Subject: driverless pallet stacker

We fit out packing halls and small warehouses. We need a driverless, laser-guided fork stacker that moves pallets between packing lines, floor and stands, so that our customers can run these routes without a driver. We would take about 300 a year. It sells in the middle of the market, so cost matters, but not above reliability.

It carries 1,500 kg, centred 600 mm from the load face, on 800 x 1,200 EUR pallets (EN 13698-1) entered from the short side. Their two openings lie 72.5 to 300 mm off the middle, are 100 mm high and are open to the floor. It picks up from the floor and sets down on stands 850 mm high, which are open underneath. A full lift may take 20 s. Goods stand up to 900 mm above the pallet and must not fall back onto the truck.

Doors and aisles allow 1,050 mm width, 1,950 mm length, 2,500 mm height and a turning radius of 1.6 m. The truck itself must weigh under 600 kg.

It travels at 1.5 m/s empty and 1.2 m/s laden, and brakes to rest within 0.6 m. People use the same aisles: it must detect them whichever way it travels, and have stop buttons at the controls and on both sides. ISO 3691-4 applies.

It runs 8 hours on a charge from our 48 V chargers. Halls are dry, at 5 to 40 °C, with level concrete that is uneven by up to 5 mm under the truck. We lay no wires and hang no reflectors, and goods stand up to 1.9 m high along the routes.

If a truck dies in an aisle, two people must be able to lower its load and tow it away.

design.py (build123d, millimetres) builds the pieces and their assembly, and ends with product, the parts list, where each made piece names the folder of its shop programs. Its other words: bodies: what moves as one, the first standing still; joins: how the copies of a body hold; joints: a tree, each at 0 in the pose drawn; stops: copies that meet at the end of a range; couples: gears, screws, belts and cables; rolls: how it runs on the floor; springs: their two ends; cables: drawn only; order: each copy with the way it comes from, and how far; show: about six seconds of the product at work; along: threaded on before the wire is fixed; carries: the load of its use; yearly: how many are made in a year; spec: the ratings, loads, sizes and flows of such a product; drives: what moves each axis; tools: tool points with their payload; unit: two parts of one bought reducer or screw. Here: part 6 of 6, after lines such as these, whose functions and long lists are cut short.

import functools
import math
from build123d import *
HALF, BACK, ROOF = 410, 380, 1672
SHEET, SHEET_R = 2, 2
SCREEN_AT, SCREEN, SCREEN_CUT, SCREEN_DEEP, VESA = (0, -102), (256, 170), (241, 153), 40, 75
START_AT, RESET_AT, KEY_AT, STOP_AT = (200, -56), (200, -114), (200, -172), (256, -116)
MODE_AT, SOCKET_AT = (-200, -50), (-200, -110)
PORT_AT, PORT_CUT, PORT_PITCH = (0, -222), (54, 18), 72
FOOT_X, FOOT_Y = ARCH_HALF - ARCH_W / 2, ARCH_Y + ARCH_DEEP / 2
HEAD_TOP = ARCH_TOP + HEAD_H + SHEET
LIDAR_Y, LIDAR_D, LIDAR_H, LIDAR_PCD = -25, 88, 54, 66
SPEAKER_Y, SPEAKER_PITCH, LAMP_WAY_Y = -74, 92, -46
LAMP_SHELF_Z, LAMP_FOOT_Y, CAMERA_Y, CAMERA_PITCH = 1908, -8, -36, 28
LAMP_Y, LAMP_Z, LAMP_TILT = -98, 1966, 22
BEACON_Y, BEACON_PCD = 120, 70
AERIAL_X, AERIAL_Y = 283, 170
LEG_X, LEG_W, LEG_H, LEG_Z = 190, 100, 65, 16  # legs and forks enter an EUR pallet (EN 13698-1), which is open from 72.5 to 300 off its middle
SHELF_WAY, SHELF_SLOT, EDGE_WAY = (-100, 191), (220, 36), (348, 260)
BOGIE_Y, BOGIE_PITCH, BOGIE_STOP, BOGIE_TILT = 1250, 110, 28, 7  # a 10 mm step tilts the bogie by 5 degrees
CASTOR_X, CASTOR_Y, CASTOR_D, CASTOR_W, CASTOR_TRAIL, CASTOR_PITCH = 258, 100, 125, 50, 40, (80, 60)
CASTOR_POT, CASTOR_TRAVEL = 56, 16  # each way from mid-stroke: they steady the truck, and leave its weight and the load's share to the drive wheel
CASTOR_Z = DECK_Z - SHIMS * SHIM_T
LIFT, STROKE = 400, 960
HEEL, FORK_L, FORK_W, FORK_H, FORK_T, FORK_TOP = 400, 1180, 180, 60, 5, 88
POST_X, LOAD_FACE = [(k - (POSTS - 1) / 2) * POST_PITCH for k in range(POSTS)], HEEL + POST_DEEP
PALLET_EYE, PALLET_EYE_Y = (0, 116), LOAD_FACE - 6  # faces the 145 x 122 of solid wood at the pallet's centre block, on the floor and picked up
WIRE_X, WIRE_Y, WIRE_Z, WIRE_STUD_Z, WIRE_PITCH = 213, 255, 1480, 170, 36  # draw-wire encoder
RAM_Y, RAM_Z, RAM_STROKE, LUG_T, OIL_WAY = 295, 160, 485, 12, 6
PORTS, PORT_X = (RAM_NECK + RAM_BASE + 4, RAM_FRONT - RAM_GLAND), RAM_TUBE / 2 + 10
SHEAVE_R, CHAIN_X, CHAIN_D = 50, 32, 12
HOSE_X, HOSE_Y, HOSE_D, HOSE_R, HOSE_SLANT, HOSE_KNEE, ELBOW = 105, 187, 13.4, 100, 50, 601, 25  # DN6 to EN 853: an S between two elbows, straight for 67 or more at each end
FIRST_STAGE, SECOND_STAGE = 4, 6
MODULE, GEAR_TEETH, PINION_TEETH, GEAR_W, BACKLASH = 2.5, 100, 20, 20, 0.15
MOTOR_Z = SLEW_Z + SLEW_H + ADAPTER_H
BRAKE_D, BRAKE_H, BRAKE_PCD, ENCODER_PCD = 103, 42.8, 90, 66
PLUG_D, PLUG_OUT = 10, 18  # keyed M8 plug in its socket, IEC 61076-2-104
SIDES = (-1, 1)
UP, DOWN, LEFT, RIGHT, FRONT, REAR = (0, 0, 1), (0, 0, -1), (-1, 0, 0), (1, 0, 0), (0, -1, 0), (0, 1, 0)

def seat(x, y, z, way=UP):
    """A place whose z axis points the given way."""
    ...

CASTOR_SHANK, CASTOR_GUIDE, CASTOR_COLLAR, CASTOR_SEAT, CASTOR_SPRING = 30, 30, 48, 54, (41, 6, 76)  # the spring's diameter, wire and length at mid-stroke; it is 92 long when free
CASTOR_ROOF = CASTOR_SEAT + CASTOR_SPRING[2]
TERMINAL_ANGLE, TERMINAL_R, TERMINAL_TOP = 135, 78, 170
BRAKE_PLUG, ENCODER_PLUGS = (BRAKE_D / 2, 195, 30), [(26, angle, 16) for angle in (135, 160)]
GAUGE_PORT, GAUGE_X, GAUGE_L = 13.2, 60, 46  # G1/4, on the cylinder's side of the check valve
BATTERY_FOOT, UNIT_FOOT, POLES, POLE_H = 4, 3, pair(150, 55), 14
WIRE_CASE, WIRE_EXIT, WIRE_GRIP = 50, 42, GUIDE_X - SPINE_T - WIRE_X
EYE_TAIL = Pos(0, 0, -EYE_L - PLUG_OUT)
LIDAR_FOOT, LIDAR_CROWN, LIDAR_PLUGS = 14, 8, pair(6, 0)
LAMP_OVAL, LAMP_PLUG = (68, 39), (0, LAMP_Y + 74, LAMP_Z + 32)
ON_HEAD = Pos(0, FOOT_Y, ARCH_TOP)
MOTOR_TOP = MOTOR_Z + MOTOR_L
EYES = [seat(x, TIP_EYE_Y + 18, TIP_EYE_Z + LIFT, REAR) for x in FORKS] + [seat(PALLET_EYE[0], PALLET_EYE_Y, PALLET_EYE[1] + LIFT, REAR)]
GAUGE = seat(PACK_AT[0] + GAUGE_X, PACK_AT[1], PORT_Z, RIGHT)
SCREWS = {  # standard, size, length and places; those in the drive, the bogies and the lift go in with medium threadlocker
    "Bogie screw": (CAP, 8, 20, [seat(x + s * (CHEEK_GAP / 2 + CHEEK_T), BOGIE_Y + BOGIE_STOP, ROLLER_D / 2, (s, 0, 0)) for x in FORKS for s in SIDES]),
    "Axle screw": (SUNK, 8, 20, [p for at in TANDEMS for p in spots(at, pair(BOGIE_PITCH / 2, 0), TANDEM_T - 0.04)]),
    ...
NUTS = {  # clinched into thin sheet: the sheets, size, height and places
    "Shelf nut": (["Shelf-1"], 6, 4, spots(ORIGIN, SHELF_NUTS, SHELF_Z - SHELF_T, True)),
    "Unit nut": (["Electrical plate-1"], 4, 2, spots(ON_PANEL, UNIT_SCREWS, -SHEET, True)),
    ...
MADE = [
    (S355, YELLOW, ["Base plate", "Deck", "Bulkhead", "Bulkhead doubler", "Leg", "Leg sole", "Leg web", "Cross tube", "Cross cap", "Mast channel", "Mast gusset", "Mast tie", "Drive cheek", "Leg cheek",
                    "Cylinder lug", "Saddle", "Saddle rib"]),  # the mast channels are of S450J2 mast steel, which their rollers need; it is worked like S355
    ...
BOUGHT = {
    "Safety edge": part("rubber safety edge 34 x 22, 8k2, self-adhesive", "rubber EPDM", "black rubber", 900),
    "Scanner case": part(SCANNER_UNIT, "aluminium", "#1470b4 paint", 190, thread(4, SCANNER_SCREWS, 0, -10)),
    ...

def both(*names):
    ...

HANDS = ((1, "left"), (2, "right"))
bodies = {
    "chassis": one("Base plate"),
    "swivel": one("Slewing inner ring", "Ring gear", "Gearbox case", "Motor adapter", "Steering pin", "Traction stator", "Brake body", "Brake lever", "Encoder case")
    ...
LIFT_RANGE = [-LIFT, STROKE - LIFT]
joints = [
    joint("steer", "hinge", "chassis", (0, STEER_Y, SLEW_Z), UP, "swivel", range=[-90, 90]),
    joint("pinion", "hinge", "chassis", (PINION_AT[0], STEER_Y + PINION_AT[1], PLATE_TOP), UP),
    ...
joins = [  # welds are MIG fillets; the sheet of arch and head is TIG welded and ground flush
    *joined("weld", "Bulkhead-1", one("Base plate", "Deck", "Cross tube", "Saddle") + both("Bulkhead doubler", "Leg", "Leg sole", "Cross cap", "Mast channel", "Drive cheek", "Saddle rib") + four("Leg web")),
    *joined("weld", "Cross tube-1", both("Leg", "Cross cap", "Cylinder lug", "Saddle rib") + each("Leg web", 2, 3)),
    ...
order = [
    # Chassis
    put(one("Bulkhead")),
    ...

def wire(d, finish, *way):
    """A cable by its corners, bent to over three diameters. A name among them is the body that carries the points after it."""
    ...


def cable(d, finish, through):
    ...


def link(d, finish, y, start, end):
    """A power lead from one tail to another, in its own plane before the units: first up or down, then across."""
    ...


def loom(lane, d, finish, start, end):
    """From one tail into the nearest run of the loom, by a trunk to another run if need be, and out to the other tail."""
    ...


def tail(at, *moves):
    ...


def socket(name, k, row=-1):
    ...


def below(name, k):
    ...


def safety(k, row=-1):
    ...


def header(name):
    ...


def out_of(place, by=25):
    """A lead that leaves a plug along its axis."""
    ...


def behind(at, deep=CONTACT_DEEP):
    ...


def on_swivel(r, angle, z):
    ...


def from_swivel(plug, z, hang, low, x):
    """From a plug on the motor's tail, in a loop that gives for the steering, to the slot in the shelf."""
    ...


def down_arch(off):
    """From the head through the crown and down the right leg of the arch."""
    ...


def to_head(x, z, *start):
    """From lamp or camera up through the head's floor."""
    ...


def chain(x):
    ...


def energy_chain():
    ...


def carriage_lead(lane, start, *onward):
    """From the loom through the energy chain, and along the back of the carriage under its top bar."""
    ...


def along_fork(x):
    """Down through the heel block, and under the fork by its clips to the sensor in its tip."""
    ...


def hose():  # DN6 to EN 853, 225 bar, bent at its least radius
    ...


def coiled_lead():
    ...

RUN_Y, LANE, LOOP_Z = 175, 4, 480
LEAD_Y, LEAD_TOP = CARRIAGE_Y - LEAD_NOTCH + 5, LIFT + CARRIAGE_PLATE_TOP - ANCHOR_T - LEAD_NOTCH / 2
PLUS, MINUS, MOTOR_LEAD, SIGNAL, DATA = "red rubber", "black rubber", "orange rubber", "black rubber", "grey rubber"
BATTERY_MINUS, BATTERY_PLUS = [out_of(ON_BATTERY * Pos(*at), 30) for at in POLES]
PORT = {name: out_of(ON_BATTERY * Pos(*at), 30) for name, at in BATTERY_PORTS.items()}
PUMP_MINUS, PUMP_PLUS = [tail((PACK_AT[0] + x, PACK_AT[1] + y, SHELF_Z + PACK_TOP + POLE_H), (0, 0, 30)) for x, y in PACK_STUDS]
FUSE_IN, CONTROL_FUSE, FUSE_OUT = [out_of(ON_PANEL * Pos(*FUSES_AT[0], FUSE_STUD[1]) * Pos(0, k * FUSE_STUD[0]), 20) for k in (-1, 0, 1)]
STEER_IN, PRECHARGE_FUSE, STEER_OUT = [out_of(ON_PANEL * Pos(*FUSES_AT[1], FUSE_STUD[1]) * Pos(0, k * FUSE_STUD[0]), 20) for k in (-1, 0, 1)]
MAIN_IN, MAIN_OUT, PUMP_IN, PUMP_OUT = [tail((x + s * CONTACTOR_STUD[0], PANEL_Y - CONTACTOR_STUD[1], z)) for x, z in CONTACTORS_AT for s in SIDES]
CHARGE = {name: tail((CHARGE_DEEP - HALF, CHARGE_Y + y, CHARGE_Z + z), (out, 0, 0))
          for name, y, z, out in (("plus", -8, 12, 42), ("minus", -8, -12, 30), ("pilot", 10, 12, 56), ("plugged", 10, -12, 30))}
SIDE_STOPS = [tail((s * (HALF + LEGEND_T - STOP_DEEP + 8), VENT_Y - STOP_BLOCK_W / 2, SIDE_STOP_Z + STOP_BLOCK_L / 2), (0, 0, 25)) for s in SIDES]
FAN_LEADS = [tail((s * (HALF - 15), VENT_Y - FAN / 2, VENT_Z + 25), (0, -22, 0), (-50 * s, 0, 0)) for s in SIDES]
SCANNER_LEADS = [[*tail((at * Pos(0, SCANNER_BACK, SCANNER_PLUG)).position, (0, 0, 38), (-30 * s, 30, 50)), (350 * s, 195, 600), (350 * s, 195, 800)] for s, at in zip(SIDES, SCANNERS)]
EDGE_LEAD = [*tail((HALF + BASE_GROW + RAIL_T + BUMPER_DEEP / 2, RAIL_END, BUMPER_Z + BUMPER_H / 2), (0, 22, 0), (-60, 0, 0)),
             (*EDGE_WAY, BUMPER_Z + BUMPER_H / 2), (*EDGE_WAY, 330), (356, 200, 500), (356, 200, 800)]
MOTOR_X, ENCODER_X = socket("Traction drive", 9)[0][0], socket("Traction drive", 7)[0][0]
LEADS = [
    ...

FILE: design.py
    (5, SIGNAL, [*tail((GAUGE * Pos(0, 0, GAUGE_L + PLUG_OUT)).position, (20, 0, 0), (0, 0, 80)), (345, 180, 900)], safety(10, 1)),
    *[(5, SIGNAL, lead, safety(k, 1)) for k, lead in enumerate((behind(RESET_AT), behind(MODE_AT), behind(SOCKET_AT, 13), behind(STOP_AT), *SIDE_STOPS, *SCANNER_LEADS, EDGE_LEAD), 1)],
    # Console and cabinet
    (5, SIGNAL, behind(START_AT), header("start")),
    (5, SIGNAL, behind(SOCKET_AT, 13), header("pendant")),
    (4, SIGNAL, behind((-40, SCREEN_AT[1] - 64), SCREEN_DEEP), header("screen")),
    (6, DATA, behind((0, SCREEN_AT[1] - 64), SCREEN_DEEP), socket("Computer", 6)),
    (6, DATA, behind(PORT_AT, 22), socket("Computer", 8)),
    *[(4, SIGNAL, lead, header(f"{hand} fan")) for (_, hand), lead in zip(HANDS, FAN_LEADS)],
    (5, SIGNAL, tail((0, BEACON_Y, ROOF - PLUG_OUT), (0, 0, -30)), header("beacon")),
    (6, DATA, header("computer"), socket("Computer", 10)),
    (6, DATA, socket("Computer", 12), socket("Radio", 0)),
    (4, SIGNAL, header("radio"), socket("Radio", 1)),
    *[(3, SIGNAL, tail((s * AERIAL_X, AERIAL_Y, ROOF - 12), (0, 0, -30)), socket("Radio", 3 + s)) for s in SIDES],
    # Head
    *[(d, finish, [*tail((x, FOOT_Y + LIDAR_Y, HEAD_TOP), (0, 0, -60)), *down_arch(off)], end)
      for (x, _), (d, finish, off, end) in zip(LIDAR_PLUGS, ((6, DATA, 10, socket("Radio", 3)), (4, SIGNAL, 4.5, header("lidar"))))],
    (4, SIGNAL, [*out_of(ON_HEAD * seat(0, SPEAKER_Y + 17 + PLUG_OUT, SHEET + 88, REAR), 20), *down_arch(0)], header("speaker")),
    (5, SIGNAL, [*to_head(2.6, LAMP_PLUG[2], (LAMP_PLUG[1] + 8, LAMP_PLUG[2])), *down_arch(-5)], header("spotlight")),
    (5, DATA, [*to_head(-2.6, LAMP_Z, (CAMERA_Y + 19, LAMP_SHELF_Z - 11), (38, LAMP_SHELF_Z - 11)), *down_arch(-10.5)], socket("Computer", 3)),
]
cables = [
    *[chain(s * CHAIN_X) for s in SIDES],
    hose(),
    # Power
    link(8, PLUS, 105, BATTERY_PLUS, FUSE_IN),
    link(8, PLUS, 100, FUSE_OUT, MAIN_IN),
    link(8, PLUS, 100, MAIN_OUT, PUMP_IN),
    link(8, PLUS, 105, PUMP_PLUS, PUMP_OUT),
    wire(8, MINUS, *BATTERY_MINUS, (60, 120, 1020), *PUMP_MINUS[::-1]),
    wire(8, PLUS, *tail(*MAIN_OUT, (0, -59, 0)), (-140, 88, 1010), (-220, 135, 977), *below("Traction drive", 2)[::-1]),
    wire(8, MINUS, Vector(BATTERY_MINUS[0]) + (0, 12, -POLE_H / 2), *below("Traction drive", 1)[::-1]),
    link(8, PLUS, 116, MAIN_OUT, STEER_IN),
    link(5, MINUS, 105, BATTERY_MINUS, below("Steering drive", 0)),
    link(4, PLUS, 140, CONTROL_FUSE, below("Converter", 3)),
    link(4, MINUS, 135, BATTERY_MINUS, tail(*socket("Converter", 2), (0, 0, -18))),
    *[wire(d, finish, *CHARGE[name], (CHARGE[name][1][0], PORT[name][0][1], CHARGE[name][1][2]), (*PORT[name][0][:2], CHARGE[name][1][2]), PORT[name][0])
      for d, finish, name in ((8, PLUS, "plus"), (8, MINUS, "minus"), (4, SIGNAL, "pilot"))],
    # Traction motor
    wire(14, MOTOR_LEAD, *socket("Traction drive", 9), (MOTOR_X, SHELF_WAY[1], 760), (MOTOR_X, SHELF_WAY[1], LOOP_Z), (-165, 95, LOOP_Z), (-165, 95, 650),
         "swivel", on_swivel(TERMINAL_R, TERMINAL_ANGLE, 650), on_swivel(TERMINAL_R, TERMINAL_ANGLE, MOTOR_Z + TERMINAL_TOP + PLUG_OUT)),
    wire(6, DATA, *from_swivel(ENCODER_PLUGS[0], MOTOR_TOP + BRAKE_H, (-150, 75), LOOP_Z - 30, ENCODER_X), *socket("Traction drive", 7)),
    # Carriage
    cable(1, "steel", [("chassis", (WIRE_X, WIRE_Y, WIRE_Z - WIRE_EXIT), DOWN), ("carriage", (WIRE_X, WIRE_Y, LIFT + WIRE_STUD_Z + 3), DOWN)]),  # the draw wire
    energy_chain(),
    carriage_lead(0, safety(6), *along_fork(-LEG_X)),
    carriage_lead(1, safety(7), (-LEG_X, LEAD_Y, LEAD_TOP), *along_fork(LEG_X)),
    carriage_lead(2, header("pallet eye"), (-LEG_X, LEAD_Y + 5, LEAD_TOP), (-97, LEAD_Y + 5, LEAD_TOP), (-97, LEAD_Y + 5, LIFT + 178),
                  (PALLET_EYE[0], LEAD_Y + 5, LIFT + 178), *tail((EYES[2] * EYE_TAIL).position, (0, -15, 0), (0, 0, 34))[::-1]),
    coiled_lead(),
    *[loom(lane, *lead) for lane, lead in enumerate(LEADS)],
]

product = {
    "name": "Driverless laser-guided fork stacker",
    "yearly": 300,
    "pieces": {
        **{name: {"folder": name.lower().replace(" ", "_"), "material": material, "finish": finish} for material, finish, names in MADE for name in names},
        **BOUGHT,
        **{name: {"bought": f"CLINCH M{d}"} for name, (_, d, _, _) in NUTS.items()},
        **{name: {"bought": f"{standard} M{d}x{length}", "finish": "blackened steel"} for name, (standard, d, length, _) in SCREWS.items()},
    },
    "bodies": bodies,
    "joins": joins,
    "joints": joints,
    "stops": [
        {"joint": "lift", "at": LIFT_RANGE[0], "between": ["Heel block-1", "Leg-1"]},
        {"joint": "lift", "at": LIFT_RANGE[1], "between": ["Roller plate-1", "Lift buffer-1"]},
        {"joint": "ram", "at": LIFT_RANGE[1] / 2, "between": ["Cylinder rod-1", "Cylinder barrel-1"]},
        *[{"joint": f"{hand} plunger", "at": at, "between": [f"Castor plunger-{k}", f"Castor plate-{k}"]} for k, hand in HANDS for at in (-CASTOR_TRAVEL, CASTOR_TRAVEL)],
        *[{"joint": f"{hand} bogie", "at": s * BOGIE_TILT, "between": [f"Tandem plate-{2 * k}", f"Bogie screw-{2 * k}"]} for k, hand in HANDS for s in SIDES],
    ],
    "couples": [
        {"follows": "pinion", "drive": "steer", "ratio": -GEAR_TEETH / PINION_TEETH, "between": ["Pinion-1", "Ring gear-1"]},
        {"follows": "layshaft", "drive": "traction", "ratio": SECOND_STAGE, "between": ["Gearbox layshaft-1", "Gearbox output-1"], "unit": True},
        {"follows": "rotor", "drive": "layshaft", "ratio": -FIRST_STAGE, "between": ["Gearbox input-1", "Gearbox layshaft-1"], "unit": True},
        {"follows": "ram", "drive": "lift", "ratio": 0.5, "cable": True},  # it is the ram that drives the lift, by two leaf chains over its sheaves
    ],
    "springs": [{"copy": f"Castor spring-{k}", "from": [f"{hand} plunger", [s * CASTOR_X, CASTOR_Y, CASTOR_Z + CASTOR_SEAT]], "to": ["chassis", [s * CASTOR_X, CASTOR_Y, CASTOR_Z + CASTOR_ROOF]]}
                for (k, hand), s in zip(HANDS, SIDES)],
    "drives": [  # motor x gearing x efficiency; the lift is 165 bar on the 55 bore, halved by the chains, less 5% for friction
        {"joint": "traction", "by": ["Traction stator-1", "Traction rotor-1"], "rated": 108, "peak": 320, "speed": 750, "brake": True},
        {"joint": "steer", "by": ["Steering servo-1", "Steering shaft-1"], "rated": 200, "peak": 400, "speed": 90},
        {"joint": "lift", "by": ["Cylinder barrel-1", "Cylinder rod-1"], "rated": 18500, "peak": 18500, "speed": 55, "brake": True},  # the pump's check valve holds it, not a brake
    ],
    "tools": [{"on": "Fork-1", "at": [0, LOAD_FACE + 600, FORK_TOP + LIFT], "payload_kg": 1500}],
    "carries": [{"on": both("Fork"), "newtons": 14700}],
    "rolls": {"along": [0, 1, 0], "driven_by": "traction", "wheels": [["traction", "Tyre-1"], *[[f"{hand} castor wheel", f"Castor wheel-{k}"] for k, hand in HANDS], *[[f"load roller {k}", f"Load roller-{k}"] for k in (1, 2, 3, 4)]]},
    "cables": cables,
    "order": order,
    "show": [
        {"move": {"lift": LIFT_RANGE[0]}, "seconds": 1.2},
        {"move": {"traction": -400}, "seconds": 1.2},
        {"move": {"lift": LIFT_RANGE[1]}, "seconds": 1.8},
        {"move": {"traction": 0, "lift": 0}, "seconds": 1.4},
        {"move": {"steer": 90}, "seconds": 0.8},
        {"move": {"steer": -45}, "seconds": 0.8},
        {"move": {"steer": 0}, "seconds": 0.4},
    ],
    "spec": {
        "size": [922, 1743, 2236],
        "grams": 460000,
        "volts": 48,
        "run_hours": 8,
        "loads": [{"in": "Cylinder barrel-1", "bar": 165}, {"joint": "steer", "newton_metres": 400}],
        "flows": [{"of": "oil", "bar": 165, "in": [HOSE_X, RAM_Y, RAM_Z + PORTS[0] + ELBOW - 2], "out": [0, RAM_Y, RAM_Z + PORTS[0] + 20], "bore": OIL_WAY - 1}],
    },
}
